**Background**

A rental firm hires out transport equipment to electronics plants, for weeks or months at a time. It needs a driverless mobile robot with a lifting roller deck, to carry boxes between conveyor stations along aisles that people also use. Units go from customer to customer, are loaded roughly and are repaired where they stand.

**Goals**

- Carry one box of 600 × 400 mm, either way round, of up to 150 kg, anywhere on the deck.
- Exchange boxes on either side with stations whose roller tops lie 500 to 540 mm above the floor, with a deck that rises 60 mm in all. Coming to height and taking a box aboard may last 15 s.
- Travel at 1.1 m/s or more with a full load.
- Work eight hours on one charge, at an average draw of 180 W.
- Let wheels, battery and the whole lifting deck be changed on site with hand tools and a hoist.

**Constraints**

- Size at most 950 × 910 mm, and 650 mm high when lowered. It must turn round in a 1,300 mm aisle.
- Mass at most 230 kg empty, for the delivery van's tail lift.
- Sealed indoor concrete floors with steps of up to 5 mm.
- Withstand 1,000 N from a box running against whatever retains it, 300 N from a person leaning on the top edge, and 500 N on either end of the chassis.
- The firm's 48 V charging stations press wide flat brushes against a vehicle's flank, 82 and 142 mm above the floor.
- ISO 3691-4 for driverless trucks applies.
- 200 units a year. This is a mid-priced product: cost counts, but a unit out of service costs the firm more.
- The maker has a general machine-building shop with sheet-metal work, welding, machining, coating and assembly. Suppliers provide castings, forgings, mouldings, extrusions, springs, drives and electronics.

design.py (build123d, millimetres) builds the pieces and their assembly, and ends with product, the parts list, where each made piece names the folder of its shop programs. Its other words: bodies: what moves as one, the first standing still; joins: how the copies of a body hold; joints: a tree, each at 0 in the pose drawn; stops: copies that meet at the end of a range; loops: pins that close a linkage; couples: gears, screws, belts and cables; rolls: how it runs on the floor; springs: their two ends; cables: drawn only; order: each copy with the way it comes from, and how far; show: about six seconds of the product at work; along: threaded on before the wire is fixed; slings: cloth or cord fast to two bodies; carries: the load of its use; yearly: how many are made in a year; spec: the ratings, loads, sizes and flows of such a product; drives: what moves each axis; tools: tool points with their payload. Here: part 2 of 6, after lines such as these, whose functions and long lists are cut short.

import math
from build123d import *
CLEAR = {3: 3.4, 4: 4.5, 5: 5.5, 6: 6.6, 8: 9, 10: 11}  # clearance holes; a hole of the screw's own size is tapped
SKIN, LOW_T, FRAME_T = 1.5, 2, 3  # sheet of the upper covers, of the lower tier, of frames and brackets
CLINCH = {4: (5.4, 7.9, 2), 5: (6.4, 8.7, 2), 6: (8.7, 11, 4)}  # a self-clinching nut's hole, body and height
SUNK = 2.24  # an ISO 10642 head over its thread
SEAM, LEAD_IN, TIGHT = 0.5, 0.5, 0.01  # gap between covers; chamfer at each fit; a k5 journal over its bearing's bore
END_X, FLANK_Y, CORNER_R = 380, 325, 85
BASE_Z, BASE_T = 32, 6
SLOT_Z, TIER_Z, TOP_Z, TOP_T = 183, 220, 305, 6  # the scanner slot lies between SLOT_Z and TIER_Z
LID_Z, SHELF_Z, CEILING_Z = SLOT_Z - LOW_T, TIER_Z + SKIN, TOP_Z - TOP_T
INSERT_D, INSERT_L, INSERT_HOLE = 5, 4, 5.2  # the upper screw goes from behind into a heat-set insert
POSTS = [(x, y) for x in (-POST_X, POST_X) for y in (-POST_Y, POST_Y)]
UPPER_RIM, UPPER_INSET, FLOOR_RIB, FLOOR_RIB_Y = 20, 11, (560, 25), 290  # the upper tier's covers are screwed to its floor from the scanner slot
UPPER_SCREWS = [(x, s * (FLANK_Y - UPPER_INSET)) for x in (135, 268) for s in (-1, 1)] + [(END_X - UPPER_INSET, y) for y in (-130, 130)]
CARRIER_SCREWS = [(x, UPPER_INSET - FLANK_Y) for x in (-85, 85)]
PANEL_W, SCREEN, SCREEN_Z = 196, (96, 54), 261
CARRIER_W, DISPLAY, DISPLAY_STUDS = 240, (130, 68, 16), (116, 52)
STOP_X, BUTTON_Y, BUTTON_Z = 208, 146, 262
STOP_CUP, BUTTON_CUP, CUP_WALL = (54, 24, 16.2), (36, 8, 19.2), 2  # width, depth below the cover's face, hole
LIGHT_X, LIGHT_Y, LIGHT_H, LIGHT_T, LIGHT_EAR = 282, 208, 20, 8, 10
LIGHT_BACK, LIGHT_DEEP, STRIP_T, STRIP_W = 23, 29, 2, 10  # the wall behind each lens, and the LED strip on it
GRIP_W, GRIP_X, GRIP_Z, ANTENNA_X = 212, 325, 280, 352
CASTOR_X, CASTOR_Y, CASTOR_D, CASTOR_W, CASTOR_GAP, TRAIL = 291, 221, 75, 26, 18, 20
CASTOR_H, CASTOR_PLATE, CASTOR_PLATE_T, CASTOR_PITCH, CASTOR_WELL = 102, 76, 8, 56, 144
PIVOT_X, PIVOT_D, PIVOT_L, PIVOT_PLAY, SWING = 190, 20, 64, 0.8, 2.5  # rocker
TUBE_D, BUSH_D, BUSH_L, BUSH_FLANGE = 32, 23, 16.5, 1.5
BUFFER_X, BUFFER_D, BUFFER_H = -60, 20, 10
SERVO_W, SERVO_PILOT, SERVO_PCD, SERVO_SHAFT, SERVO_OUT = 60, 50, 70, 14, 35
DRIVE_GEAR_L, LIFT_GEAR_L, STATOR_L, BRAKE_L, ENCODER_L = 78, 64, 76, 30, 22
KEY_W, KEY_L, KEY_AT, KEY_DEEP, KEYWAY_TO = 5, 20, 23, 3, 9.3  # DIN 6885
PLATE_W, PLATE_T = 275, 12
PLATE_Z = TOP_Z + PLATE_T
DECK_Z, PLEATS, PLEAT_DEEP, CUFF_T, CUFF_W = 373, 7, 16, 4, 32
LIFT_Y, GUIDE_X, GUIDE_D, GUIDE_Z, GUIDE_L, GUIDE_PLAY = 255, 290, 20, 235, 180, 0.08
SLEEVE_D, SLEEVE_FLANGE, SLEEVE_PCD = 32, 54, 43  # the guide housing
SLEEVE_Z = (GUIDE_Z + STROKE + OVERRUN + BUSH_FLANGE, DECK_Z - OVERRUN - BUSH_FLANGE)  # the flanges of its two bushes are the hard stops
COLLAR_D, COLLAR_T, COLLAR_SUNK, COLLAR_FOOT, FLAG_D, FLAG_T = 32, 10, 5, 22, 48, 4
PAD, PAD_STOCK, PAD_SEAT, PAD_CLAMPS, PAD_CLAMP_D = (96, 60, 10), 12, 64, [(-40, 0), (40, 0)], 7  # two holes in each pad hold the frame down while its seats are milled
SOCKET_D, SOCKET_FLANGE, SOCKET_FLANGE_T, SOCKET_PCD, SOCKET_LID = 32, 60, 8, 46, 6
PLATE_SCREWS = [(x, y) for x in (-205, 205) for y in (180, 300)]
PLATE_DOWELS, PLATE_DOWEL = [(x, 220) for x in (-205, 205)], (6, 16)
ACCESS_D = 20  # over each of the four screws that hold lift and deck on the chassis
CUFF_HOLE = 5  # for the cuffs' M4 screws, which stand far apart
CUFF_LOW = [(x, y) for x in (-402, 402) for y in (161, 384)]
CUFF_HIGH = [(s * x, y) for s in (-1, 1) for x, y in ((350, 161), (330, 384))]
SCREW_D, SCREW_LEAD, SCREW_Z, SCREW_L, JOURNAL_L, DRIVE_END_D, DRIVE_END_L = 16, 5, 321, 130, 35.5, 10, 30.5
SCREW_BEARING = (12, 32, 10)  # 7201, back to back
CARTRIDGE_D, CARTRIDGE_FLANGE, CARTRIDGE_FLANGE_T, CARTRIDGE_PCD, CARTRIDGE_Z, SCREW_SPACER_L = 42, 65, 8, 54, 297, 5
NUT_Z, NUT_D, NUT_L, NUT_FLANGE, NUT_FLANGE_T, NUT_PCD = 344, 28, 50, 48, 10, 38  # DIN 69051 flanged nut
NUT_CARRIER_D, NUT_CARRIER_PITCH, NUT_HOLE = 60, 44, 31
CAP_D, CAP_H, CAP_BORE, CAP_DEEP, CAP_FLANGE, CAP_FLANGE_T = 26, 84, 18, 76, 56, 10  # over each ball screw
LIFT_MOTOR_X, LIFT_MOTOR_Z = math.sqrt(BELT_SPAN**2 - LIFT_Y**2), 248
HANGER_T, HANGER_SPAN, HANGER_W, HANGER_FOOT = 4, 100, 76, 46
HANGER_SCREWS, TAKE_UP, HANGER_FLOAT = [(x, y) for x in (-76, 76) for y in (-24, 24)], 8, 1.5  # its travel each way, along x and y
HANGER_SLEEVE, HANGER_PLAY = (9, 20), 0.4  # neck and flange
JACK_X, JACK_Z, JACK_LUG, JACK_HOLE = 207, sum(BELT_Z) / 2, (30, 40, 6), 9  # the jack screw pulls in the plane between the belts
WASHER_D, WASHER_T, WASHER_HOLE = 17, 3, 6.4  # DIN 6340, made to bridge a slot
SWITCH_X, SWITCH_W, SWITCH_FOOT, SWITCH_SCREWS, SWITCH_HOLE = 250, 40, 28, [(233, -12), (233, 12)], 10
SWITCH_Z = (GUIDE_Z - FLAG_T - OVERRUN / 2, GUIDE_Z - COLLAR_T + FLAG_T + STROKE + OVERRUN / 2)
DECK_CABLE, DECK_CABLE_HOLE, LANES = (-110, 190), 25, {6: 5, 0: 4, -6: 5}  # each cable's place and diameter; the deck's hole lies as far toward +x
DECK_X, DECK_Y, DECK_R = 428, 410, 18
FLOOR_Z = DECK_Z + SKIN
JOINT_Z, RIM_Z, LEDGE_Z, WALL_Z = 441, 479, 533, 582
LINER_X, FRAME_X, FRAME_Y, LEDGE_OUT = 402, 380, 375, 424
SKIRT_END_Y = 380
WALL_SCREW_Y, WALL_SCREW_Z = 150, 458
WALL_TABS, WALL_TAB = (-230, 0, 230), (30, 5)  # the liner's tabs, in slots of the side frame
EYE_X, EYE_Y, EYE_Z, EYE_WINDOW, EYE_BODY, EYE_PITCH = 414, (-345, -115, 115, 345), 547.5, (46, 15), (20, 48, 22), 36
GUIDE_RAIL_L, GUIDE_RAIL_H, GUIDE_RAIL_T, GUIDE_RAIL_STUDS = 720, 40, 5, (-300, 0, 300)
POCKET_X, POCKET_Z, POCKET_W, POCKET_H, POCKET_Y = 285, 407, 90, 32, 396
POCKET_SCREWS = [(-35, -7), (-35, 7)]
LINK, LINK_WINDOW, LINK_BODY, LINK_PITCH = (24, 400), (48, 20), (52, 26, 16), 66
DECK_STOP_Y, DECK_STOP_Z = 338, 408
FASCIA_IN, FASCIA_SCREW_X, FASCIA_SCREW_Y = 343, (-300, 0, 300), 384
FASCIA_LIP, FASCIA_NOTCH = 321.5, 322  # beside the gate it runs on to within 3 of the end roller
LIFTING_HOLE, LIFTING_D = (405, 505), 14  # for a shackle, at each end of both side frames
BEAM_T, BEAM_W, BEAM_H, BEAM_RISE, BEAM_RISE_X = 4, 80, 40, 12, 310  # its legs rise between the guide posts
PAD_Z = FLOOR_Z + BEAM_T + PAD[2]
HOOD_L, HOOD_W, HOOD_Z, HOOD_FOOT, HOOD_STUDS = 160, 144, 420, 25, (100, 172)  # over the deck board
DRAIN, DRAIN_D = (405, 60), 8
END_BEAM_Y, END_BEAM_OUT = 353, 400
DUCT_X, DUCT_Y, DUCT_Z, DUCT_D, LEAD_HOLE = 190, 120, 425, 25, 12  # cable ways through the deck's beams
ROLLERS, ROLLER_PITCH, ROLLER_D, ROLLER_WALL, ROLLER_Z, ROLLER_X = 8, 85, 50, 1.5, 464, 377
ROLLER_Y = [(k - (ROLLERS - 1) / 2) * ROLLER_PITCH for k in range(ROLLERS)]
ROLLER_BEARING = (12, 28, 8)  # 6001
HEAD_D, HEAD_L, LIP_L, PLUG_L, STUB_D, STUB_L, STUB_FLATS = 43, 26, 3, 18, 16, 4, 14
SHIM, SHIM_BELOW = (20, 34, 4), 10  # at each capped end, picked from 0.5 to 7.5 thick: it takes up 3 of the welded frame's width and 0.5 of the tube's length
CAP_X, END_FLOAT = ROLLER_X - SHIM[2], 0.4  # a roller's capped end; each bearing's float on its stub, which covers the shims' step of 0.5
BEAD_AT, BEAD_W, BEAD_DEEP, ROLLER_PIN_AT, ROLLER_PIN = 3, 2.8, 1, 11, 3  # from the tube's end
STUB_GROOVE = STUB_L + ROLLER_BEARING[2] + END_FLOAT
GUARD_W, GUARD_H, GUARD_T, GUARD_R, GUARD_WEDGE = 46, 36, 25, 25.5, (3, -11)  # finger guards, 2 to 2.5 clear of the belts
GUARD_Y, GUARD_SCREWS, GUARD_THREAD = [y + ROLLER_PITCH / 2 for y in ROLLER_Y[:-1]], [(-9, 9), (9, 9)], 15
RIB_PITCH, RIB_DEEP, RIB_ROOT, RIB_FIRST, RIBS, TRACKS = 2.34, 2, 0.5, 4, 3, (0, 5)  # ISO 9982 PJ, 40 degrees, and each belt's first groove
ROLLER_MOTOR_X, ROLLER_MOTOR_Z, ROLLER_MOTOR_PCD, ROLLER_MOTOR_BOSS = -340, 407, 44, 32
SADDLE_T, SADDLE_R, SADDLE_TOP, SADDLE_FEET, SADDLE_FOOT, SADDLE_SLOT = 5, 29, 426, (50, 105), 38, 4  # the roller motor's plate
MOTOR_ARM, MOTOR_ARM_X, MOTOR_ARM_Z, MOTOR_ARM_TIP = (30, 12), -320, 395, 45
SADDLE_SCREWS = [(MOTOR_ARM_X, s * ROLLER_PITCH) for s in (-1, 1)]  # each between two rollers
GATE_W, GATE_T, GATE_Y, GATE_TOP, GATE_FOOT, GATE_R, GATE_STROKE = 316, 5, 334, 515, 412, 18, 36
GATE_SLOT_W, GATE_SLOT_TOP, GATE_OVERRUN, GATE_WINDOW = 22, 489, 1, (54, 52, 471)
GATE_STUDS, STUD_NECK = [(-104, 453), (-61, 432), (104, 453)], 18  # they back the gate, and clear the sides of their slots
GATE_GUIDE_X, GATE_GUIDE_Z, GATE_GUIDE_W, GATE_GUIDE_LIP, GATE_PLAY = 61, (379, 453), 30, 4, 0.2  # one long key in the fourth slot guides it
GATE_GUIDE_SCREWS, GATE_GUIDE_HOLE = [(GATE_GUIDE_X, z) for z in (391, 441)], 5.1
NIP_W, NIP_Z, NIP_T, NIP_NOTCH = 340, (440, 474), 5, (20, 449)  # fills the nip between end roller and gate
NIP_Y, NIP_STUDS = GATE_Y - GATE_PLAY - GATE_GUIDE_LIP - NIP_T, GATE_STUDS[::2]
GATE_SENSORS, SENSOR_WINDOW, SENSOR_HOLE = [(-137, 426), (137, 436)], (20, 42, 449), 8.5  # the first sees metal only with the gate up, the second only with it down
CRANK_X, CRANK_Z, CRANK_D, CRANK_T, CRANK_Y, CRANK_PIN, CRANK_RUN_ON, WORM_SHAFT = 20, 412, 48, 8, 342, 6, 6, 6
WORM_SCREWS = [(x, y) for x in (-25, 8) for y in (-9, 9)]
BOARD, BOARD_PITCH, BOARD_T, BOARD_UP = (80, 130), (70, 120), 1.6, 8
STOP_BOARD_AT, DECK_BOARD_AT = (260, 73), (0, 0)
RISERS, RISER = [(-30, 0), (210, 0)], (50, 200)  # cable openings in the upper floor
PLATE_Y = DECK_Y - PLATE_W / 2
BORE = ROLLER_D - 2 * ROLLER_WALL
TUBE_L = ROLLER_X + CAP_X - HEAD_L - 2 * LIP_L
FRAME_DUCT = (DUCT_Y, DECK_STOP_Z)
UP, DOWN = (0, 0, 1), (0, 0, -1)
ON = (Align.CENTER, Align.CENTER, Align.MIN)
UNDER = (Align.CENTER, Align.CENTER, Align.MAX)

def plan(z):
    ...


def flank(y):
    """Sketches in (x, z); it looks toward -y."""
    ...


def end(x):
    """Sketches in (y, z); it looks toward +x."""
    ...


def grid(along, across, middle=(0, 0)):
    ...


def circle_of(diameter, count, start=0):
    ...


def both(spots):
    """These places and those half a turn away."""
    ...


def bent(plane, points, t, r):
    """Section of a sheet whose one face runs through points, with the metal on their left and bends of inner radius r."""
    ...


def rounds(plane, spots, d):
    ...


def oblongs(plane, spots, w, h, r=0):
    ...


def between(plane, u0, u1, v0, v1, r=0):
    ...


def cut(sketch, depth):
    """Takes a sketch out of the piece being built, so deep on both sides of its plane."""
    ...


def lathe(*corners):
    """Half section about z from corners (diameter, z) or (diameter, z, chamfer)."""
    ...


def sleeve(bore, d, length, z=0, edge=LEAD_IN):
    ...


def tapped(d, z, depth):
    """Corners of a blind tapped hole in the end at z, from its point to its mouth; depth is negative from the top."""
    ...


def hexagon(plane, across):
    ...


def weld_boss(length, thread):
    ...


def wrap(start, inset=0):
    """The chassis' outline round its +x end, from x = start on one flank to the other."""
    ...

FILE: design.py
def make_upper_wall():
    """A cover: with its six screws out it slides off along x, under the lift."""
    with BuildPart() as wall:
        extrude(bent(plan(TIER_Z), wrap(PANEL_W / 2 + SEAM), SKIN, CORNER_R - SKIN), amount=CEILING_Z - SEAM - TIER_Z)
        for s in (-1, 1):
            cut(between(plan(CEILING_Z), LIGHT_X, END_X + 1, s * LIGHT_Y, s * (FLANK_Y + 1)), LIGHT_H + 2 * SEAM)
        cut(oblongs(end(END_X), [(0, CEILING_Z)], GRIP_W, 2 * (CEILING_Z - GRIP_Z), 2), SKIN)
        cut(rounds(end(END_X), [(s * BUTTON_Y, BUTTON_Z) for s in (-1, 1)], BUTTON_CUP[0]), SKIN)
        cut(rounds(flank(-FLANK_Y), [(STOP_X, BUTTON_Z)], STOP_CUP[0]), SKIN)
    return wall.part


def make_upper_rim():
    """Welded into the upper wall; it lies on the floor."""
    with BuildPart() as rim:
        extrude(bent(plan(SHELF_Z), wrap(CARRIER_W / 2 + 2 * SEAM, SKIN), UPPER_RIM, CORNER_R - SKIN - UPPER_RIM), amount=SKIN, dir=UP)
        cut(rounds(plan(SHELF_Z), UPPER_SCREWS, CLINCH[4][0]), SKIN)
    return rim.part


def make_panel_carrier():
    """Its ends back the two upper walls; with those off, two screws free it."""
    y = SKIN - FLANK_Y
    back = flank(y)
    with BuildPart() as carrier:
        extrude(bent(end(0), [(y, CEILING_Z - 1), (y, SHELF_Z), (y + UPPER_RIM, SHELF_Z)], SKIN, SKIN), amount=CARRIER_W / 2, both=True)
        cut(oblongs(back, [(0, SCREEN_Z)], SCREEN[0] + 2, SCREEN[1] + 2, 2), SKIN)
        cut(rounds(back, grid(*DISPLAY_STUDS, (0, SCREEN_Z)), 3), SKIN)
        cut(rounds(plan(SHELF_Z), CARRIER_SCREWS, CLINCH[4][0]), SKIN)
    return carrier.part


def black_panel():
    return between(flank(-FLANK_Y), -PANEL_W / 2, PANEL_W / 2, TIER_Z, CEILING_Z - SEAM, 1)


def make_display_panel():
    with BuildPart() as panel:
        extrude(black_panel(), amount=-SKIN)
        cut(oblongs(flank(-FLANK_Y), [(0, SCREEN_Z)], SCREEN[0] + 1, SCREEN[1] + 1, 1), SKIN)
    return panel.part


def make_switch_panel():
    with BuildPart() as panel:
        extrude(black_panel(), amount=-SKIN)
        cut(rounds(flank(-FLANK_Y), [(0, SCREEN_Z)], BUTTON_CUP[2]), SKIN)
    return panel.part


def make_grip_pocket():
    half, back, low, front = GRIP_W / 2 + SKIN, GRIP_X - SKIN, GRIP_Z - SKIN, END_X - SKIN
    top, corner = CEILING_Z - SEAM, 2 * SKIN + SEAM
    with BuildPart() as pocket:
        extrude(bent(end(front), [(-half, top), (-half, low), (half, low), (half, top)], SKIN, SKIN), amount=back + corner - front)
        extrude(bent(flank(0), [(back, top), (back, low), (front, low)], SKIN, SKIN), amount=half - corner, both=True)
        cut(rounds(plan(low), [(ANTENNA_X, 0)], 12.5), SKIN)
    return pocket.part


def cup(width, depth, hole):
    """A recess for a button, with the cover's face on z = 0."""
    d = width + 2 * CUP_WALL
    return lathe((hole, -depth - CUP_WALL), (d, -depth - CUP_WALL, LEAD_IN), (d, -SKIN), (width, -SKIN), (width, -depth), (hole, -depth))


def make_stop_cup():
    with BuildPart() as recess:
        revolve(cup(*STOP_CUP), Axis.Z)
    return recess.part


def make_button_cup():
    with BuildPart() as recess:
        revolve(cup(*BUTTON_CUP), Axis.Z)
    return recess.part


def corner_band(inset, t, reach, z):
    points = [(LIGHT_X - reach, inset - FLANK_Y), (END_X - inset, inset - FLANK_Y), (END_X - inset, reach - LIGHT_Y)]
    return bent(plan(z), points, t, CORNER_R - inset - t)


def make_corner_light():
    """A lens, a gap, and a back wall. The LED strip sticks to the back wall, and shines outward across the gap."""
    with BuildPart() as light:
        extrude(corner_band(0, LIGHT_T, -SEAM, -LIGHT_H / 2), amount=LIGHT_H)
        extrude(corner_band(SKIN, LIGHT_DEEP - SKIN, LIGHT_EAR, -LIGHT_H / 2), amount=LIGHT_H)
        cut(corner_band(LIGHT_T, LIGHT_BACK - LIGHT_T, 0, 0), LIGHT_H)
    return light.part


# Lift

def make_lift_plate():
    top, guides = plan(PLATE_Z), [(s * GUIDE_X, LIFT_Y) for s in (-1, 1)]
    with BuildPart() as plate:
        extrude(oblongs(top, [(0, PLATE_Y)], 2 * DECK_X, PLATE_W, DECK_R), amount=-PLATE_T)
        cut(rounds(top, guides, SLEEVE_D), PLATE_T)
        cut(rounds(top, [(0, LIFT_Y)], CARTRIDGE_D), PLATE_T)
        cut(rounds(top, [(gx + x, gy + y) for gx, gy in guides for x, y in circle_of(SLEEVE_PCD, 4, 45)], 5), PLATE_T)
        cut(rounds(top, [(x, LIFT_Y + y) for x, y in circle_of(CARTRIDGE_PCD, 4)], CLEAR[5]), PLATE_T)
        cut(rounds(top, [(x, y) for x, y in POSTS if y > 0], ACCESS_D), PLATE_T)  # round the heads of the posts' screws
        cut(rounds(top, [(s * DECK_CABLE[0], DECK_CABLE[1]) for s in (-1, 1)], DECK_CABLE_HOLE), PLATE_T)  # cables fill one of the four; the bellows breathe through the others
        cut(rounds(top, PLATE_SCREWS, 8), PLATE_T)
        cut(rounds(top, PLATE_DOWELS, PLATE_DOWEL[0] - 2 * TIGHT), PLATE_T)
        cut(rounds(top, [(x, LIFT_Y + y) for x, y in SWITCH_SCREWS], 4), PLATE_T)
        with Locations(*[plan(TOP_Z).location * Location((x, y, 0), (180, 0, 0)) for x, y in CUFF_LOW]):
            CounterSinkHole(CUFF_HOLE / 2, SUNK * 4 / 2, PLATE_T, 90)
    return plate.part


def make_screw_cartridge():
    """Holds a pair of angular contact bearings under a DIN 472 circlip 32 x 1.2; its flange seats on z = 0."""
    seat, d, low, ring = SCREW_BEARING[1], CARTRIDGE_D - 0.04, CARTRIDGE_Z - PLATE_Z, SCREW_Z - PLATE_Z
    floor, top = ring - 2 * SCREW_BEARING[2], CARTRIDGE_FLANGE_T
    with BuildPart() as cartridge:
        revolve(lathe((27, low, LEAD_IN), (d, low, LEAD_IN), (d, 0), (CARTRIDGE_FLANGE, 0, LEAD_IN), (CARTRIDGE_FLANGE, top, LEAD_IN), (seat, top, LEAD_IN),
                      (seat, ring + 1.3), (33.7, ring + 1.3), (33.7, ring), (seat, ring), (seat, floor), (27, floor)), Axis.Z)
        cut(rounds(plan(0), circle_of(CARTRIDGE_PCD, 4), 5), top)
    return cartridge.part


def make_screw_spacer():
    with BuildPart() as spacer:
        revolve(sleeve(SCREW_BEARING[0] + 0.2, 18, SCREW_SPACER_L, edge=0.3), Axis.Z)
    return spacer.part


def make_nut_carrier():
    high = DECK_Z - NUT_Z
    with BuildPart() as carrier:
        revolve(sleeve(NUT_D + 0.1, NUT_CARRIER_D, high), Axis.Z)
        cut(rounds(plan(0), circle_of(NUT_PCD, 4, 45), 5), high)
        cut(rounds(plan(0), circle_of(NUT_CARRIER_PITCH, 2), 6), high)
    return carrier.part


def make_screw_cap():
    """Keeps dirt and fingers off the ball screw, which stands between two rollers."""
    mouth, recess = NUT_HOLE + 1, CAP_FLANGE_T - 3
    with BuildPart() as cap:
        revolve(lathe((0, CAP_DEEP + 0.3 * CAP_BORE), (CAP_BORE, CAP_DEEP), (CAP_BORE, recess), (mouth, recess), (mouth, 0, LEAD_IN), (CAP_FLANGE, 0, LEAD_IN),
                      (CAP_FLANGE, CAP_FLANGE_T, LEAD_IN), (CAP_D, CAP_FLANGE_T), (CAP_D, CAP_H, 2), (0, CAP_H)), Axis.Z)
        cut(rounds(plan(0), circle_of(NUT_CARRIER_PITCH, 2), CLEAR[6]), CAP_FLANGE_T)
    return cap.part


def make_guide_post():
    """h6 shafting, hardened and ground as sold."""
    with BuildPart() as post:
        revolve(lathe(*tapped(8, 0, 18), (GUIDE_D, 0, 1), (GUIDE_D, GUIDE_L, 1), *tapped(8, GUIDE_L, -18)[::-1]), Axis.Z)
    return post.part


def make_post_socket():
    """Takes a guide post's moment in its H7 bore, and gives it to a pad whose seat is milled after welding. Its screws are tightened with the post in its bushes."""
    bore, floor = GUIDE_D + 2 * TIGHT, GUIDE_Z + GUIDE_L - PAD_Z
    with BuildPart() as socket:
        revolve(lathe((bore, 0, LEAD_IN), (SOCKET_FLANGE, 0, LEAD_IN), (SOCKET_FLANGE, SOCKET_FLANGE_T, LEAD_IN), (SOCKET_D, SOCKET_FLANGE_T), (SOCKET_D, floor + SOCKET_LID, LEAD_IN),
                      (CLEAR[8], floor + SOCKET_LID, LEAD_IN), (CLEAR[8], floor), (bore, floor)), Axis.Z)
        cut(rounds(plan(0), circle_of(SOCKET_PCD, 4, 45), CLEAR[6]), SOCKET_FLANGE_T)
    return socket.part


def collar(foot, step):
    return lathe((16, 0, LEAD_IN), (foot, 0, LEAD_IN), (foot, step), (COLLAR_D, step), (COLLAR_D, COLLAR_T, LEAD_IN), (CLEAR[8], COLLAR_T, LEAD_IN), (CLEAR[8], COLLAR_SUNK), (16, COLLAR_SUNK))


def make_stop_collar():
    """The upper hard stop. Its head reaches the lower limit switch only below the stroke."""
    with BuildPart() as stop:
        revolve(collar(COLLAR_FOOT, COLLAR_T - FLAG_T), Axis.Z)
    return stop.part


def make_switch_collar():
    """The same stop on the fourth post. Its wide foot reaches the upper limit switch only above the stroke."""
    with BuildPart() as stop:
        revolve(collar(FLAG_D, FLAG_T), Axis.Z)
    return stop.part


def make_guide_housing():
    """Its bushes lie 56 apart, and take the pitching of a load that stands off centre; the flange seats on z = 0."""
    (low, high), d = (z - TOP_Z for z in SLEEVE_Z), SLEEVE_D - 0.04
    with BuildPart() as housing:
        revolve(lathe((BUSH_D, low, 1), (SLEEVE_FLANGE, low, LEAD_IN), (SLEEVE_FLANGE, 0, LEAD_IN), (d, 0), (d, high, LEAD_IN), (BUSH_D, high, 1)), Axis.Z)
        cut(rounds(plan(0), circle_of(SLEEVE_PCD, 4, 45), CLEAR[5]), -low)
    return housing.part


def make_motor_hanger():
    """One jack screw draws it along x and tensions both belts; it floats along y, so they pull alike. Its rear foot slides on two sleeves, and two screws clamp the front one."""
    side, top = HANGER_SPAN / 2, CEILING_Z - LIFT_MOTOR_Z - HANGER_T
    toe = side + HANGER_FOOT
    with BuildPart() as hanger:
        extrude(bent(flank(0), [(-toe, top), (-side, top), (-side, 0), (side, 0), (side, top), (toe, top)], HANGER_T, HANGER_T), amount=HANGER_W / 2, both=True)
        cut(rounds(plan(0), [(0, 0)], SERVO_PILOT + SEAM), HANGER_T)
        cut(rounds(plan(0), circle_of(SERVO_PCD, 4, 45), CLEAR[5]), HANGER_T)
        with BuildSketch(plan(top)) as slots:
            for x, y in HANGER_SCREWS:
                with Locations((x, y)):
                    SlotCenterToCenter(2 * TAKE_UP, (6 if x > 0 else HANGER_SLEEVE[0]) + 2 * HANGER_FLOAT)
        cut(slots.sketch, HANGER_T)
        cut(rounds(end(side), [(0, JACK_Z - LIFT_MOTOR_Z)], CLINCH[6][0]), HANGER_T)
    return hanger.part


def make_hanger_sleeve():
    """Screwed tight under the top plate at z = 0, it leaves the hanger's foot free to slide."""
    (neck, flange), low = HANGER_SLEEVE, -HANGER_T - HANGER_PLAY
    with BuildPart() as bush:
        revolve(lathe((CLEAR[6], low - WASHER_T), (flange, low - WASHER_T, LEAD_IN), (flange, low), (neck, low), (neck, 0, 0.3), (CLEAR[6], 0)), Axis.Z)
    return bush.part


def make_switch_bracket():
    """It serves either limit switch; the wide holes let its point be set."""
    with BuildPart() as bracket:
        extrude(bent(flank(0), [(SWITCH_X + FRAME_T, SHELF_Z + 1), (SWITCH_X + FRAME_T, TOP_Z), (SWITCH_X - SWITCH_FOOT, TOP_Z)], FRAME_T, FRAME_T), amount=SWITCH_W / 2, both=True)
        cut(rounds(end(SWITCH_X), [(0, z) for z in SWITCH_Z], SWITCH_HOLE), FRAME_T)
        cut(rounds(plan(TOP_Z), SWITCH_SCREWS, CLEAR[4]), FRAME_T)
    return bracket.part


# Deck

def make_side_frame():
    """Carries the rollers and the guide rail; its top flange carries the load sensors and the wall."""
    corner, web, top = 2 * FRAME_T + SEAM, end(FRAME_X), plan(LEDGE_Z)
    with BuildPart() as frame:
        extrude(bent(plan(FLOOR_Z), [(LEDGE_OUT, FRAME_Y), (FRAME_X, FRAME_Y), (FRAME_X, -FRAME_Y), (LEDGE_OUT, -FRAME_Y)], FRAME_T, FRAME_T), amount=LEDGE_Z - corner - FLOOR_Z)
        extrude(bent(flank(0), [(LEDGE_OUT, LEDGE_Z), (FRAME_X, LEDGE_Z), (FRAME_X, RIM_Z)], FRAME_T, FRAME_T), amount=FRAME_Y - corner, both=True)
        extrude(between(top, FRAME_X + corner, LEDGE_OUT, -FRAME_Y, FRAME_Y), amount=-FRAME_T)
        cut(rounds(web, [(y, ROLLER_Z) for y in ROLLER_Y], CLEAR[6]), FRAME_T)
        cut(rounds(web, [(y, LEDGE_Z - GUIDE_RAIL_H / 2) for y in GUIDE_RAIL_STUDS], CLEAR[4]), FRAME_T)
        cut(rounds(flank(0), [LIFTING_HOLE], LIFTING_D), FRAME_Y)
        cut(rounds(web, [(DECK_STOP_Y - 4, DECK_STOP_Z)], 32), FRAME_T)
        cut(rounds(web, [FRAME_DUCT], DUCT_D), FRAME_T)
        cut(oblongs(web, [(DRAIN[1], FLOOR_Z)], 2 * DRAIN_D, DRAIN_D, 2), FRAME_T)
        cut(rounds(web, [(gap + y, ROLLER_Z + z) for gap in GUARD_Y for y, z in GUARD_SCREWS], CLEAR[5]), FRAME_T)
        cut(oblongs(top, [(LINER_X + SKIN / 2, y) for y in WALL_TABS], SKIN + 2 * SEAM, WALL_TAB[0] + 4 * SEAM), FRAME_T)
        cut(rounds(top, [(EYE_X, y + s * EYE_PITCH / 2) for y in EYE_Y for s in (-1, 1)], 3), FRAME_T)
        cut(rounds(top, [(EYE_X, 0)], LEAD_HOLE), FRAME_T)
    return frame.part


def make_wall_boss():
    with BuildPart() as boss:
        revolve(weld_boss(DECK_X - SKIN - FRAME_X - FRAME_T, 10), Axis.Z)
    return boss.part


def lift_holes(plane, y, side=1):
    cut(rounds(plane, [(x, y + side * (post - LIFT_Y)) for x, post in POSTS if post > 0], ACCESS_D), BEAM_T)
    cut(rounds(plane, [(s * GUIDE_X, y) for s in (-1, 1)], GUIDE_D + 2), BEAM_T)
    cut(rounds(plane, [(s * NUT_CARRIER_PITCH / 2, y) for s in (-1, 1)], CLEAR[6]), BEAM_T)
    cut(rounds(plane, [(0, y)], NUT_HOLE), BEAM_T)


def make_lift_beam():
    """The rated load tilts it 0.8 mrad at the guide posts, whose bushes allow 1.4. Cables cross its low ends."""
    half, high = BEAM_W / 2, BEAM_H + BEAM_RISE
    with BuildPart() as beam:
        extrude(bent(end(0), [(-half, high), (-half, 0), (half, 0), (half, high)], BEAM_T, BEAM_T), amount=FRAME_X, both=True)
        with BuildSketch(flank(0)) as low_end:
            Polygon((BEAM_RISE_X, high), (BEAM_RISE_X + BEAM_RISE, BEAM_H), (FRAME_X, BEAM_H), (FRAME_X, high), align=None)
            mirror(about=Plane.YZ)
        cut(low_end.sketch, half)
        lift_holes(plan(0), 0)
        cut(rounds(plan(0), [(s * GUIDE_X + x, y) for s in (-1, 1) for x, y in circle_of(SOCKET_PCD, 4, 45) + PAD_CLAMPS], PAD_CLAMP_D), BEAM_T)  # under the pads' holes
    return beam.part


def make_post_pad():
    """Welded into the lift beam, it spreads a guide post's moment to the beam's legs. The welded frame's four seats are milled to one plane."""
    with BuildPart() as pad:
        extrude(oblongs(plan(0), [(0, 0)], *PAD[:2], 4), amount=PAD_STOCK)
        cut(oblongs(plan(PAD_STOCK), [(0, 0)], PAD_SEAT, 2 * PAD[1]), PAD_STOCK - PAD[2])
        Hole(GUIDE_D / 2 + 1)
        cut(rounds(plan(0), circle_of(SOCKET_PCD, 4, 45), 6), PAD_STOCK)
        cut(rounds(plan(0), PAD_CLAMPS, PAD_CLAMP_D), PAD_STOCK)
    return pad.part


def make_end_beam():
    """Carries a gate with its motor, the fascia and the skirt."""
    top, web = RIM_Z - SKIN, flank(-END_BEAM_Y)
    with BuildPart() as beam:
        extrude(bent(end(0), [(-END_BEAM_Y, FLOOR_Z), (-END_BEAM_Y, top), (-END_BEAM_OUT, top)], FRAME_T, FRAME_T), amount=FRAME_X, both=True)
        cut(rounds(web, GATE_STUDS, CLEAR[5]), FRAME_T)
        cut(rounds(web, [(s * POCKET_X + x, POCKET_Z + z) for s in (-1, 1) for x, z in POCKET_SCREWS], CLINCH[4][0]), FRAME_T)
        cut(rounds(web, GATE_GUIDE_SCREWS, GATE_GUIDE_HOLE), FRAME_T)
        cut(rounds(web, GATE_SENSORS, SENSOR_HOLE), FRAME_T)
        cut(rounds(web, [(CRANK_X, CRANK_Z)], 11), FRAME_T)
        cut(rounds(web, [(CRANK_X + x, CRANK_Z + z) for x, z in WORM_SCREWS], CLEAR[3]), FRAME_T)
        cut(rounds(web, [(s * DUCT_X, DUCT_Z) for s in (-1, 1)], DUCT_D), FRAME_T)
        cut(rounds(plan(top), [(x, -FASCIA_SCREW_Y) for x in FASCIA_SCREW_X], CLINCH[4][0]), FRAME_T)
        cut(rounds(plan(top), [(x, -y) for x, y in CUFF_HIGH if y > END_BEAM_Y], 12), FRAME_T)  # for the driver
    return beam.part


def make_motor_arm():
    """Welded to a lift beam, it reaches under a foot of the motor plate."""
    wide, t = MOTOR_ARM
    with BuildPart() as arm:
        extrude(between(plan(0), -wide / 2, wide / 2, MOTOR_ARM_TIP, LIFT_Y - BEAM_W / 2), amount=-t)
        cut(rounds(plan(0), [(0, ROLLER_PITCH)], 6), t)
    return arm.part


def make_motor_plate():
    """Raised by 12 it leaves the motor's belts slack; its two screws draw it down on to the arms, and so stretch them. The slots line the pulley up with the heads."""
    (near, far), face, back = SADDLE_FEET, end(ROLLER_MOTOR_X), ROLLER_MOTOR_X - SADDLE_T
    with BuildPart() as plate:
        with BuildSketch(face):
            with Locations((0, SADDLE_TOP)):
                Rectangle(2 * near, SADDLE_TOP - MOTOR_ARM_Z - 2 * SADDLE_T, align=(Align.CENTER, Align.MAX))
                Rectangle(2 * (near - SADDLE_T), SADDLE_TOP - ROLLER_MOTOR_Z + SADDLE_R, align=(Align.CENTER, Align.MAX))
            with Locations((0, ROLLER_MOTOR_Z)):
                Circle(SADDLE_R)
        extrude(amount=-SADDLE_T)
        for y in (-near, far):
            extrude(bent(flank(y), [(back, SADDLE_TOP), (back, MOTOR_ARM_Z), (ROLLER_MOTOR_X + SADDLE_FOOT, MOTOR_ARM_Z)], SADDLE_T, SADDLE_T), amount=far - near, dir=(0, -1, 0))
        cut(rounds(face, [(0, ROLLER_MOTOR_Z)], ROLLER_MOTOR_BOSS + 0.3), SADDLE_T)
        cut(rounds(face, [(y, ROLLER_MOTOR_Z + z) for y, z in circle_of(ROLLER_MOTOR_PCD, 4, 45)], CLEAR[5]), SADDLE_T)
        with BuildSketch(plan(MOTOR_ARM_Z)) as slots:
            with Locations(*SADDLE_SCREWS):
                SlotCenterToCenter(SADDLE_SLOT, CLEAR[6])
        cut(slots.sketch, SADDLE_T)
    return plate.part


def make_deck_floor():
    top = plan(FLOOR_Z)
    with BuildPart() as floor:
        extrude(oblongs(top, [(0, 0)], 2 * (DECK_X - SKIN), 2 * (DECK_Y - SKIN), DECK_R - SKIN), amount=-SKIN)
        for s in (-1, 1):
            lift_holes(top, s * LIFT_Y, s)
        cut(rounds(top, [(-DECK_CABLE[0], DECK_CABLE[1])], DECK_CABLE_HOLE), SKIN)
        cut(rounds(top, both(CUFF_HIGH), CUFF_HOLE), SKIN)
        cut(rounds(top, grid(*BOARD_PITCH, DECK_BOARD_AT), 4.2), SKIN)
        cut(rounds(top, grid(*HOOD_STUDS, DECK_BOARD_AT), 4), SKIN)
        cut(rounds(top, both([DRAIN]), DRAIN_D), SKIN)
    return floor.part


def make_board_hood():
    """Sheds what falls between the rollers 40 beyond the board; the cables leave by its open ends."""
    side, toe = HOOD_W / 2, HOOD_W / 2 + HOOD_FOOT
    with BuildPart() as hood:
        extrude(bent(end(0), [(-toe, FLOOR_Z), (-side, FLOOR_Z), (-side, HOOD_Z), (side, HOOD_Z), (side, FLOOR_Z), (toe, FLOOR_Z)], SKIN, SKIN), amount=HOOD_L / 2, both=True)
        cut(rounds(plan(FLOOR_Z), grid(*HOOD_STUDS), CLEAR[4]), SKIN)
    return hood.part


def make_skirt():
    """One flank and one end of the deck."""
    outline, face = [(-DECK_X, -SKIRT_END_Y), (-DECK_X, -DECK_Y), (DECK_X, -DECK_Y), (DECK_X, SKIRT_END_Y)], flank(-DECK_Y)
    with BuildPart() as skirt:
        extrude(bent(plan(DECK_Z), outline, SKIN, DECK_R - SKIN), amount=JOINT_Z - DECK_Z)
        cut(oblongs(face, [(s * POCKET_X, POCKET_Z) for s in (-1, 1)], POCKET_W, POCKET_H, 1), SKIN)
        cut(oblongs(face, [LINK], *LINK_WINDOW, 1), SKIN)
        cut(rounds(face, [(LINK[0] + s * LINK_PITCH / 2, LINK[1]) for s in (-1, 1)], 3), SKIN)
        cut(rounds(end(DECK_X), [(DECK_STOP_Y, DECK_STOP_Z)], STOP_CUP[0]), SKIN)
    return skirt.part


def make_skirt_pocket():
    w, h, deep, corner = POCKET_W / 2 + SKIN, POCKET_H / 2 + SKIN, DECK_Y - SKIN - POCKET_Y, 2 * SKIN + 0.2
    with BuildPart() as pocket:
        extrude(bent(flank(0), [(-w, deep), (-w, 0), (w, 0), (w, deep)], SKIN, SKIN), amount=h - corner, both=True)
        extrude(bent(end(0), [(-h, deep), (-h, 0), (h, 0), (h, deep)], SKIN, SKIN), amount=w - corner, both=True)
        cut(rounds(plan(0), POCKET_SCREWS, CLEAR[4]), SKIN)
    return pocket.part


def make_wall():
    with BuildPart() as wall:
        extrude(bent(plan(WALL_Z), [(LINER_X, -DECK_Y), (DECK_X, -DECK_Y), (DECK_X, DECK_Y), (LINER_X, DECK_Y)], SKIN, DECK_R - SKIN), amount=JOINT_Z + SEAM - WALL_Z)
        cut(rounds(end(DECK_X), [(s * WALL_SCREW_Y, WALL_SCREW_Z) for s in (-1, 1)], CLEAR[4]), SKIN)
    return wall.part


def make_wall_liner():
    half, face = DECK_Y - SKIN, end(LINER_X)
    with BuildPart() as liner:
        extrude(bent(flank(0), [(DECK_X - SKIN, WALL_Z), (LINER_X, WALL_Z), (LINER_X, JOINT_Z + SEAM)], SKIN, SKIN), amount=half, both=True)
        extrude(oblongs(plan(DECK_Z), [(0, 0)], 2 * (DECK_X - SKIN), 2 * half, DECK_R - SKIN), amount=WALL_Z, mode=Mode.INTERSECT)
        cut(between(face, -FRAME_Y - SEAM, FRAME_Y + SEAM, DECK_Z, LEDGE_Z), SKIN)
        extrude(oblongs(face, [(y, LEDGE_Z) for y in WALL_TABS], WALL_TAB[0], 2 * WALL_TAB[1], 2), amount=SKIN)
        cut(oblongs(face, [(y, EYE_Z) for y in EYE_Y], *EYE_WINDOW, 1), SKIN)
    return liner.part


def make_fascia():
    with BuildPart() as fascia:
        extrude(bent(end(0), [(-FASCIA_LIP, RIM_Z), (-DECK_Y, RIM_Z), (-DECK_Y, JOINT_Z + SEAM)], SKIN, SKIN), amount=LINER_X - SEAM, both=True)
        cut(between(plan(RIM_Z), -FASCIA_NOTCH / 2, FASCIA_NOTCH / 2, -FASCIA_IN, 0, 2), SKIN)
        for s in (-1, 1):
            cut(between(plan(RIM_Z), s * (FRAME_X - SEAM), s * DECK_X, -FRAME_Y - SEAM, 0), SKIN)
        cut(rounds(plan(RIM_Z), [(x, -FASCIA_SCREW_Y) for x in FASCIA_SCREW_X], CLEAR[4]), SKIN)
    return fascia.part


def make_guide_rail():
    with BuildPart() as rail:
        extrude(oblongs(plan(0), [(0, 0)], GUIDE_RAIL_L, GUIDE_RAIL_H, 2), amount=GUIDE_RAIL_T)
        cut(rounds(plan(0), [(y, 0) for y in GUIDE_RAIL_STUDS], 4), GUIDE_RAIL_T)
    return rail.part


def bead(d, z, root):
    """Corners of the bead that is rolled into a tube's end, on the diameter d."""
    return [(d, z), (root, z + (BEAD_W - 1) / 2), (root, z + (BEAD_W + 1) / 2), (d, z + BEAD_W)]


def roller_tube(deep):
    outside, inside = ([(d, 0), *[corner for z in (BEAD_AT, TUBE_L - BEAD_AT - BEAD_W) for corner in bead(d, z, d - 2 * deep) if deep], (d, TUBE_L)] for d in (ROLLER_D, BORE))
    with BuildPart() as tube:
        revolve(lathe(*outside, *inside[::-1]), Axis.Z)
        extrude(rounds(end(0), [(0, ROLLER_PIN_AT)], ROLLER_PIN), amount=ROLLER_D, mode=Mode.SUBTRACT)
    return tube.part


def make_roller_tube():
    """Welded tube's bore varies by 0.5 each way, so a bead is rolled into each plug, and a spring pin takes the belt's torque."""
    return roller_tube(BEAD_DEEP)


def vee(first, count, top, root):
    """Corners along count grooves or ribs of the PJ profile, between the diameters top and root."""
    def half(d):
        return RIB_ROOT / 2 + (d / 2 - HEAD_D / 2 + RIB_DEEP) * math.tan(math.radians(20))
    middles = [RIB_FIRST + (first + k) * RIB_PITCH for k in range(count)]
    return [corner for z in middles for corner in ((top, z - half(top)), (root, z - half(root)), (root, z + half(root)), (top, z + half(top)))]


def grooves():
    return vee(0, TRACKS[1] + RIBS, HEAD_D, HEAD_D - 2 * RIB_DEEP)

def roller_plug(z):
    """From the lip at z round the plug that is pressed into the tube, and back through the bearing seat."""
    seat, floor, tip, d = ROLLER_BEARING[1] - 8 * TIGHT, ROLLER_BEARING[2] + 1, z + LIP_L + PLUG_L, BORE + 0.1
    return [(ROLLER_D, z, LEAD_IN), (ROLLER_D, z + LIP_L), (d, z + LIP_L), *bead(d, z + LIP_L + BEAD_AT, BORE - 2 * BEAD_DEEP), (d, tip, 1), (24, tip), (24, floor), (seat, floor), (seat, 0, LEAD_IN)]


def make_roller_head():
    with BuildPart() as head:
        revolve(lathe((HEAD_D, 0, LEAD_IN), *grooves(), (HEAD_D, HEAD_L), *roller_plug(HEAD_L)), Axis.Z)
        extrude(rounds(end(0), [(0, HEAD_L + LIP_L + ROLLER_PIN_AT)], ROLLER_PIN), amount=ROLLER_D, mode=Mode.SUBTRACT)
    return head.part


def make_roller_cap():
    with BuildPart() as cap:
        revolve(lathe(*roller_plug(0)), Axis.Z)
    return cap.part


def make_roller_stub():
    """A g6 journal, on which the bearing slides; a thin spanner holds it by the flats. The groove takes a DIN 471 circlip 12 x 1."""
    d, collar, groove, tip = ROLLER_BEARING[0] - TIGHT, STUB_L - END_FLOAT, STUB_GROOVE, STUB_GROOVE + 3
    with BuildPart() as stub:
        revolve(lathe((6, 0), (STUB_D, 0, 0.3), (STUB_D, collar), (d, collar), (d, groove), (11.5, groove), (11.5, groove + 1.1), (d, groove + 1.1), (d, tip, LEAD_IN), (6, tip)), Axis.Z)
        Box(STUB_D, STUB_FLATS, tip, align=ON, mode=Mode.INTERSECT)
    return stub.part


def make_roller_shim():
    """Dropped over the loose screw, between stub and frame: the thickest that goes in, so that the screw draws nothing across a gap."""
    wide, high, t = SHIM
    with BuildPart() as shim:
        extrude(between(plan(0), -wide / 2, wide / 2, -SHIM_BELOW, high - SHIM_BELOW, 3), amount=t)
        with BuildSketch() as slot:
            Circle(CLEAR[6] / 2)
            Rectangle(CLEAR[6], SHIM_BELOW, align=(Align.CENTER, Align.MAX))
        cut(slot.sketch, t)
    return shim.part


def guard_threads():
    for x, y in GUARD_SCREWS:
        revolve(Pos(x, y) * lathe(*tapped(5, 0, GUARD_THREAD), (0, 0)), Axis((x, y, 0), UP), mode=Mode.SUBTRACT)


def make_finger_guard():
    """Fills the room inside a belt between two roller heads. Its lower half passes between two tubes, along which it then slides into the belt."""
    with BuildPart() as guard:
        Box(GUARD_W, GUARD_H, GUARD_T, align=ON)
        cut(rounds(plan(0), both([(ROLLER_PITCH / 2, 0)]), 2 * GUARD_R), GUARD_T)
        cut(oblongs(plan(0), [(s * ROLLER_PITCH / 2, -GUARD_H / 2) for s in (-1, 1)], 2 * GUARD_R, GUARD_H), GUARD_T)
        guard_threads()
    return guard.part


def make_middle_guard():
    """Fills the vee above the two motor belts."""
    half, low = GUARD_WEDGE
    with BuildPart() as guard:
        with BuildSketch():
            Polygon((-half, low), (half, low), (GUARD_W / 2, GUARD_H / 2), (-GUARD_W / 2, GUARD_H / 2), align=None)
        extrude(amount=GUARD_T)
        guard_threads()
    return guard.part


def make_roller_pulley():
    tip, rim = ROLLER_X + ROLLER_MOTOR_X - 5, HEAD_L - 2
    with BuildPart() as pulley:
        revolve(lathe((12.03, 0, LEAD_IN), (HEAD_D, 0, LEAD_IN), *grooves(), (HEAD_D, rim - 1, LEAD_IN), (28, rim - 1), (28, tip, LEAD_IN), (12.03, tip, LEAD_IN)), Axis.Z)
        extrude(rounds(end(0), [(0, tip - 4.5)], 4), amount=HEAD_D / 2, mode=Mode.SUBTRACT)
    return pulley.part


def make_gate():
    """Sketched as seen from outside, raised; its inner face lies on z = 0."""
    with BuildPart() as gate:
        with BuildSketch() as outline:
            with Locations((0, GATE_FOOT)):
                Rectangle(GATE_W, GATE_TOP - GATE_FOOT, align=(Align.CENTER, Align.MIN))
            fillet(outline.vertices(), GATE_R)
            for x, z in GATE_STUDS:
                with Locations((x, (z + GATE_SLOT_TOP) / 2)):
                    SlotCenterToCenter(GATE_SLOT_TOP - z + 2 * GATE_OVERRUN, GATE_SLOT_W, rotation=90, mode=Mode.SUBTRACT)
            with Locations((0, GATE_WINDOW[2])):
                RectangleRounded(*GATE_WINDOW[:2], 5, mode=Mode.SUBTRACT)
            with Locations((GATE_GUIDE_X, GATE_FOOT)):
                SlotCenterToCenter(2 * (GATE_SLOT_TOP + GATE_OVERRUN - GATE_FOOT), GATE_SLOT_W, rotation=90, mode=Mode.SUBTRACT)
            with Locations(*[(x, SENSOR_WINDOW[2]) for x, _ in GATE_SENSORS]):
                RectangleRounded(*SENSOR_WINDOW[:2], 3, mode=Mode.SUBTRACT)
            left, right = CRANK_X - CRANK_RUN_ON, CRANK_X + GATE_STROKE / 2 + GATE_OVERRUN
            with Locations(((left + right) / 2, CRANK_Z + GATE_STROKE / 2)):  # the crank swings toward the guide, and has room to run on past both dead centres
                SlotCenterToCenter(right - left, CRANK_PIN + 0.3, mode=Mode.SUBTRACT)
        extrude(amount=GATE_T)
    return gate.part


def make_gate_guide():
    """It holds the gate over 41 to 74 mm, and the crank pushes 23 to 41 beside it: friction would have to pass 0.5 to lock it. Its foot stands on the end beam at z = 0."""
    (low, high), neck = GATE_GUIDE_Z, END_BEAM_Y - GATE_Y + GATE_PLAY
    with BuildPart() as guide:
        extrude(oblongs(plan(0), [(0, 0)], GATE_GUIDE_W, high - low, 2), amount=neck + GATE_GUIDE_LIP)
        grooves = oblongs(plan(neck), both([(GATE_SLOT_W - GATE_PLAY, 0)]), GATE_SLOT_W - GATE_PLAY, 2 * (high - low))
        extrude(grooves, amount=-GATE_T - 2 * GATE_PLAY, mode=Mode.SUBTRACT)
        cut(rounds(plan(0), [(0, z - (low + high) / 2) for _, z in GATE_GUIDE_SCREWS], GATE_GUIDE_HOLE), neck + GATE_GUIDE_LIP)
    return guide.part


def make_gate_stud():
    """Its foot stands on the end beam at z = 0."""
    neck, d = END_BEAM_Y - GATE_Y + GATE_PLAY, STUD_NECK
    with BuildPart() as stud:
        revolve(lathe((CLEAR[5], 0), (d, 0, LEAD_IN), (d, neck), (28, neck), (28, neck + GATE_GUIDE_LIP, LEAD_IN), (CLEAR[5], neck + GATE_GUIDE_LIP)), Axis.Z)
    return stud.part


def make_gate_spacer():
    with BuildPart() as spacer:
        revolve(sleeve(STUD_NECK + GATE_PLAY, 28, END_BEAM_Y - GATE_Y - GATE_T - GATE_PLAY), Axis.Z)
    return spacer.part


def make_nip_guard():
    """Stands on the two outer gate studs, 2.3 from the end roller and 4.2 from the gate. The face toward the roller lies on z = 0."""
    (low, high), (wide, notch) = NIP_Z, NIP_NOTCH
    with BuildPart() as guard:
        extrude(between(plan(0), -NIP_W / 2, NIP_W / 2, low, high, 3), amount=NIP_T)
        cut(oblongs(plan(0), [(GATE_GUIDE_X, low)], wide, 2 * (notch - low), 4), NIP_T)  # round the guide's nut
        with Locations(*[Location((x, z, 0), (180, 0, 0)) for x, z in NIP_STUDS]):
            CounterSinkHole(CLEAR[5] / 2, SUNK * 5 / 2, NIP_T, 90)
    return guard.part


def make_gate_crank():
    with BuildPart() as crank:
        revolve(sleeve(WORM_SHAFT + 0.03, CRANK_D, CRANK_T, edge=0.3), Axis.Z)
        cut(rounds(plan(0), [(-GATE_STROKE / 2, 0)], CRANK_PIN - 0.02), CRANK_T)
        extrude(rounds(end(0), [(0, CRANK_T / 2)], 4), amount=CRANK_D / 2, mode=Mode.SUBTRACT)
    return crank.part


def make_deck_board():
    """Three motor bridges, for the rollers and both gates, and the terminals of the deck's sensors."""
    with BuildPart() as board:
        extrude(oblongs(plan(0), [(0, 0)], *BOARD, 2), amount=BOARD_T)
        cut(rounds(plan(0), grid(*BOARD_PITCH), 3.2), BOARD_T)
    return board.part


# Bought parts

CAP_HEAD = {3: (5.5, 2.5), 4: (7, 3), 5: (8.5, 4), 6: (10, 5), 8: (13, 6), 10: (16, 8)}  # head, key
BUTTON_HEAD = {3: (5.7, 2), 4: (7.6, 2.5), 5: (9.5, 3), 6: (10.5, 4), 8: (14, 5), 10: (17.5, 6)}
NUT_SIZE = {3: (5.5, 2.4), 4: (7, 3.2), 8: (13, 4), 12: (18, 6)}  # across flats, high


def shank(d, length):
    return [(0, -length), (d, -length, min(0.12 * d, 0.6)), (d, 0)]


def make_cap_screw(d, length):
    head, key = CAP_HEAD[d]
    with BuildPart() as screw:
        revolve(lathe(*shank(d, length), (head, 0), (head, d, 0.09 * d), (0, d)), Axis.Z)
        cut(hexagon(plan(d), key), 0.55 * d)
    return screw.part


def make_button_screw(d, length):
    (head, key), high = BUTTON_HEAD[d], 0.55 * d
    with BuildPart() as screw:
        revolve(lathe(*shank(d, length), (head, 0), (head, 0.15 * high), (0.9 * head, 0.4 * high), (0.7 * head, 0.75 * high), (0.42 * head, high), (0, high)), Axis.Z)
        cut(hexagon(plan(high), key), 0.6 * high)
    return screw.part


def make_sunk_screw(d, length):
    with BuildPart() as screw:
        revolve(lathe(*shank(d, length)[:2], (d, (d - SUNK * d) / 2), (SUNK * d, 0), (0, 0)), Axis.Z)
        cut(hexagon(plan(0), BUTTON_HEAD[d][1]), d / 2)
    return screw.part


def make_set_screw(d, length):
    with BuildPart() as screw:
        revolve(lathe(*shank(d, length), (0, 0)), Axis.Z)
        cut(hexagon(plan(0), d / 2), d / 2)
    return screw.part


def make_nut(d, across=None, high=None):
    across, high = (across, high) if across else NUT_SIZE[d]
    with BuildPart() as nut:
        extrude(hexagon(plan(0), across), amount=high)
        Hole(d / 2)
    return nut.part


def make_lock_nut():
    """ISO 7040 M5."""
    with BuildPart() as nut:
        extrude(hexagon(plan(0), 8), amount=4.7)
        revolve(lathe((0, 4.7), (7.5, 4.7), (6.4, 6.2), (0, 6.2)), Axis.Z)
        Hole(2.5)
    return nut.part


def make_clinch_nut(d):
    hole, body, high = CLINCH[d]
    with BuildPart() as nut:
        revolve(lathe((d, -0.9), (hole, -0.9), (hole, 0), (body, 0), (body, high), (d, high)), Axis.Z)
    return nut.part


def make_insert():
    with BuildPart() as insert:
        Cylinder(INSERT_D / 2, INSERT_L, align=UNDER)
        Hole(4 / 2)
    return insert.part


def make_rod(d, length, bore=0):
    """A clinch stud or standoff, a spacer, a washer, a pin or a magnet."""
    with BuildPart() as rod:
        Cylinder(d / 2, length, align=ON)
        if bore:
            Hole(bore / 2)
    return rod.part


def make_dowel(d, length):
    with BuildPart() as dowel:
        revolve(lathe((0, 0), (d, 0, d / 10), (d, length, d / 10), (0, length)), Axis.Z)
    return dowel.part


def make_ring(bearing, outer):
    bore, d, wide = bearing
    race = bore + 0.32 * (d - bore)
    with BuildPart() as ring:
        revolve(sleeve(race + 0.6, d, wide, edge=0.3) if outer else sleeve(bore, race, wide, edge=0.3), Axis.Z)
    return ring.part


def make_shaft_circlip(groove, back, lug, t=1.2):
    eye = math.sqrt((groove / 2 + lug / 2) ** 2 - lug**2)
    with BuildPart() as ring:
        with BuildSketch():
            with Locations((0, 0.2 * back)):
                Circle(groove / 2 + 0.8 * back)
            Rectangle(3 * lug, groove / 2 + lug, align=(Align.CENTER, Align.MAX))
            Circle(groove / 2 + lug, mode=Mode.INTERSECT)
            Circle(groove / 2, mode=Mode.SUBTRACT)
            Rectangle(lug, groove, align=(Align.CENTER, Align.MAX), mode=Mode.SUBTRACT)
            with Locations((-lug, -eye), (lug, -eye)):
                Circle(lug / 4, mode=Mode.SUBTRACT)
        extrude(amount=t)
    return ring.part


def make_bore_circlip():
    with BuildPart() as ring:
        with BuildSketch():
            Circle(33.7 / 2)
            with Locations((0, -0.6)):
                Circle(14.3, mode=Mode.SUBTRACT)
            with Locations((-5.5, -13), (5.5, -13)):
                Circle(2.5)
                Circle(1.25, mode=Mode.SUBTRACT)
            Rectangle(6.6, 20, align=(Align.CENTER, Align.MAX), mode=Mode.SUBTRACT)
        extrude(amount=1.2)
    return ring.part


def make_flanged_bush(play):
    low = BUSH_FLANGE - BUSH_L
    with BuildPart() as bush:
        revolve(lathe((PIVOT_D + play, low), (BUSH_D, low, LEAD_IN), (BUSH_D, 0), (30, 0), (30, BUSH_FLANGE), (PIVOT_D + play, BUSH_FLANGE)), Axis.Z)
    return bush.part


def make_buffer():
    with BuildPart() as buffer:
        revolve(lathe(*shank(6, BASE_T), (BUFFER_D, 0), (BUFFER_D, BUFFER_H, 1), (0, BUFFER_H)), Axis.Z)
    return buffer.part


def make_grommet(hole, t, bores):
    """Pushed in from +z, taper first; the sheet lies between z = 0 and -t. bores: the diameter at each x."""
    rim, barb, lip = hole + 6, hole + 1.2, 2
    with BuildPart() as grommet:
        revolve(lathe((0, -t - lip), (hole - 1, -t - lip), (barb, -t - 0.4), (barb, -t), (hole, -t), (hole, 0), (rim, 0), (rim, lip, 1), (0, lip)), Axis.Z)
        for x, bore in bores.items():
            cut(rounds(plan(0), [(x, 0)], bore), t + lip)
    return grommet.part


def make_edge_trim():
    """Round the inside of a riser, whose sheet lies between z = 0 and -SKIN."""
    (wide, long), wall, leg = RISER, 1.2, 4
    with BuildPart() as trim:
        extrude(oblongs(plan(wall), [(0, 0)], wide + 2 * leg, long + 2 * leg, 10 + leg), amount=-SKIN - 2 * wall)
        extrude(oblongs(plan(0), [(0, 0)], 2 * wide, 2 * long), amount=-SKIN, mode=Mode.SUBTRACT)
        extrude(oblongs(plan(0), [(0, 0)], wide, long, 10), amount=-SKIN)
        cut(oblongs(plan(0), [(0, 0)], wide - 2 * wall, long - 2 * wall, 10 - wall), leg)
    return trim.part


def make_castor_plate():
    with BuildPart() as plate:
        extrude(oblongs(plan(CASTOR_H), [(0, 0)], CASTOR_PLATE, CASTOR_PLATE, 8), amount=-CASTOR_PLATE_T)
        extrude(rounds(plan(CASTOR_H), [(0, 0)], 62), amount=-2 * CASTOR_PLATE_T)
        cut(rounds(plan(CASTOR_H), grid(CASTOR_PITCH, CASTOR_PITCH), 8), CASTOR_PLATE_T)
    return plate.part


def make_castor_fork():
    top = CASTOR_H - 2 * CASTOR_PLATE_T - 0.1
    with BuildPart() as fork:
        extrude(rounds(plan(top), [(0, 0)], 62), amount=-7)
        with BuildSketch(flank(0)):
            Polygon((-26, top - 7), (TRAIL - 13, CASTOR_D / 2 - 5), (TRAIL + 14, CASTOR_D / 2), (28, top - 7), align=None)
            with Locations((TRAIL, CASTOR_D / 2)):
                Circle(15)
        extrude(amount=CASTOR_GAP / 2 - 1, both=True)
        extrude(rounds(flank(0), [(TRAIL, CASTOR_D / 2)], 22), amount=CASTOR_GAP / 2 - 0.1, both=True)
        cut(rounds(flank(0), [(TRAIL, CASTOR_D / 2)], 12.1), CASTOR_GAP)
    return fork.part


def make_castor_hub():
    gap, half = CASTOR_GAP / 2, CASTOR_GAP / 2 + CASTOR_W
    with BuildPart() as hub:
        revolve(lathe((0, -half), (34, -half, 1), (34, -gap), (12, -gap), (12, gap), (34, gap), (34, half, 1), (0, half)), Axis.Z)
        with Locations(*[(0, 0, s * (gap + CASTOR_W / 2)) for s in (-1, 1)]):
            Cylinder(22, 8)  # the rib that the tread is cast round
    return hub.part


def make_castor_tread():
    with BuildPart() as tread:
        Cylinder(CASTOR_D / 2, CASTOR_W)
        fillet(tread.edges().filter_by(GeomType.CIRCLE), 3)
        Hole(17)
        Cylinder(22, 8, mode=Mode.SUBTRACT)
    return tread.part


def make_gearbox(length):
    with BuildPart() as case:
        extrude(oblongs(plan(0), [(0, 0)], SERVO_W, SERVO_W, 3), amount=-14)
        Cylinder(SERVO_W / 2 - 1, length, align=UNDER)
        extrude(oblongs(plan(-length), [(0, 0)], SERVO_W, SERVO_W, 3), amount=20)
        Cylinder(SERVO_PILOT / 2 - 0.02, 3, align=ON)
        cut(rounds(plan(0), circle_of(SERVO_PCD, 4, 45), 5), 14)
        Hole(SERVO_SHAFT / 2 + 0.1)
        cut(rounds(plan(-22), [(0, 0)], 40.2), 6.1)
    return case.part


def motor_section(z, length):
    with BuildSketch(plan(z)) as section:
        Rectangle(SERVO_W, SERVO_W)
        chamfer(section.vertices(), 9)
        Circle(SERVO_SHAFT / 2 + 0.1, mode=Mode.SUBTRACT)
    extrude(section.sketch, amount=-length)


def socket(plane, spot, wide):
    extrude(oblongs(plane, [spot], wide, wide, 2), amount=6)
    extrude(rounds(plane, [spot], wide - 4), amount=12)


def make_servo_stator():
    with BuildPart() as stator:
        motor_section(0, STATOR_L)
        cut(rounds(plan(-STATOR_L / 2), [(0, 0)], 31), STATOR_L / 2 - 12)
        socket(end(SERVO_W / 2), (0, 14 - STATOR_L), 18)
    return stator.part


def make_servo_brake():
    with BuildPart() as brake:
        motor_section(-STATOR_L, BRAKE_L)
    return brake.part


def make_servo_encoder():
    top = -STATOR_L - BRAKE_L
    with BuildPart() as encoder:
        extrude(oblongs(plan(top), [(0, 0)], SERVO_W, SERVO_W, 14), amount=-ENCODER_L)
        cut(rounds(plan(top), [(0, 0)], SERVO_SHAFT + 0.2), ENCODER_L / 2)
        socket(end(SERVO_W / 2), (0, top - ENCODER_L / 2), 14)
    return encoder.part


def make_servo_rotor():
    tail, d = -STATOR_L - BRAKE_L - ENCODER_L / 2 + 0.5, SERVO_SHAFT
    with BuildPart() as rotor:
        revolve(lathe((0, tail), (d, tail), (d, 12.2 - STATOR_L), (30, 12.2 - STATOR_L), (30, -12.2), (d, -12.2), (d, 30), (0, 30)), Axis.Z)
    return rotor.part


def make_gearbox_shaft(length):
    with BuildPart() as shaft:
        revolve(lathe((0, 30.5 - length), (SERVO_SHAFT, 30.5 - length), (SERVO_SHAFT, SERVO_OUT, LEAD_IN), (0, SERVO_OUT)), Axis.Z)
        extrude(rounds(plan(-16), [(0, 0)], 40), amount=-12)  # planet carrier
        with BuildSketch(end(SERVO_SHAFT / 2)):
            with Locations((0, KEY_AT)):
                SlotOverall(KEY_L, KEY_W, rotation=90)
        extrude(amount=-KEY_DEEP, mode=Mode.SUBTRACT)
    return shaft.part
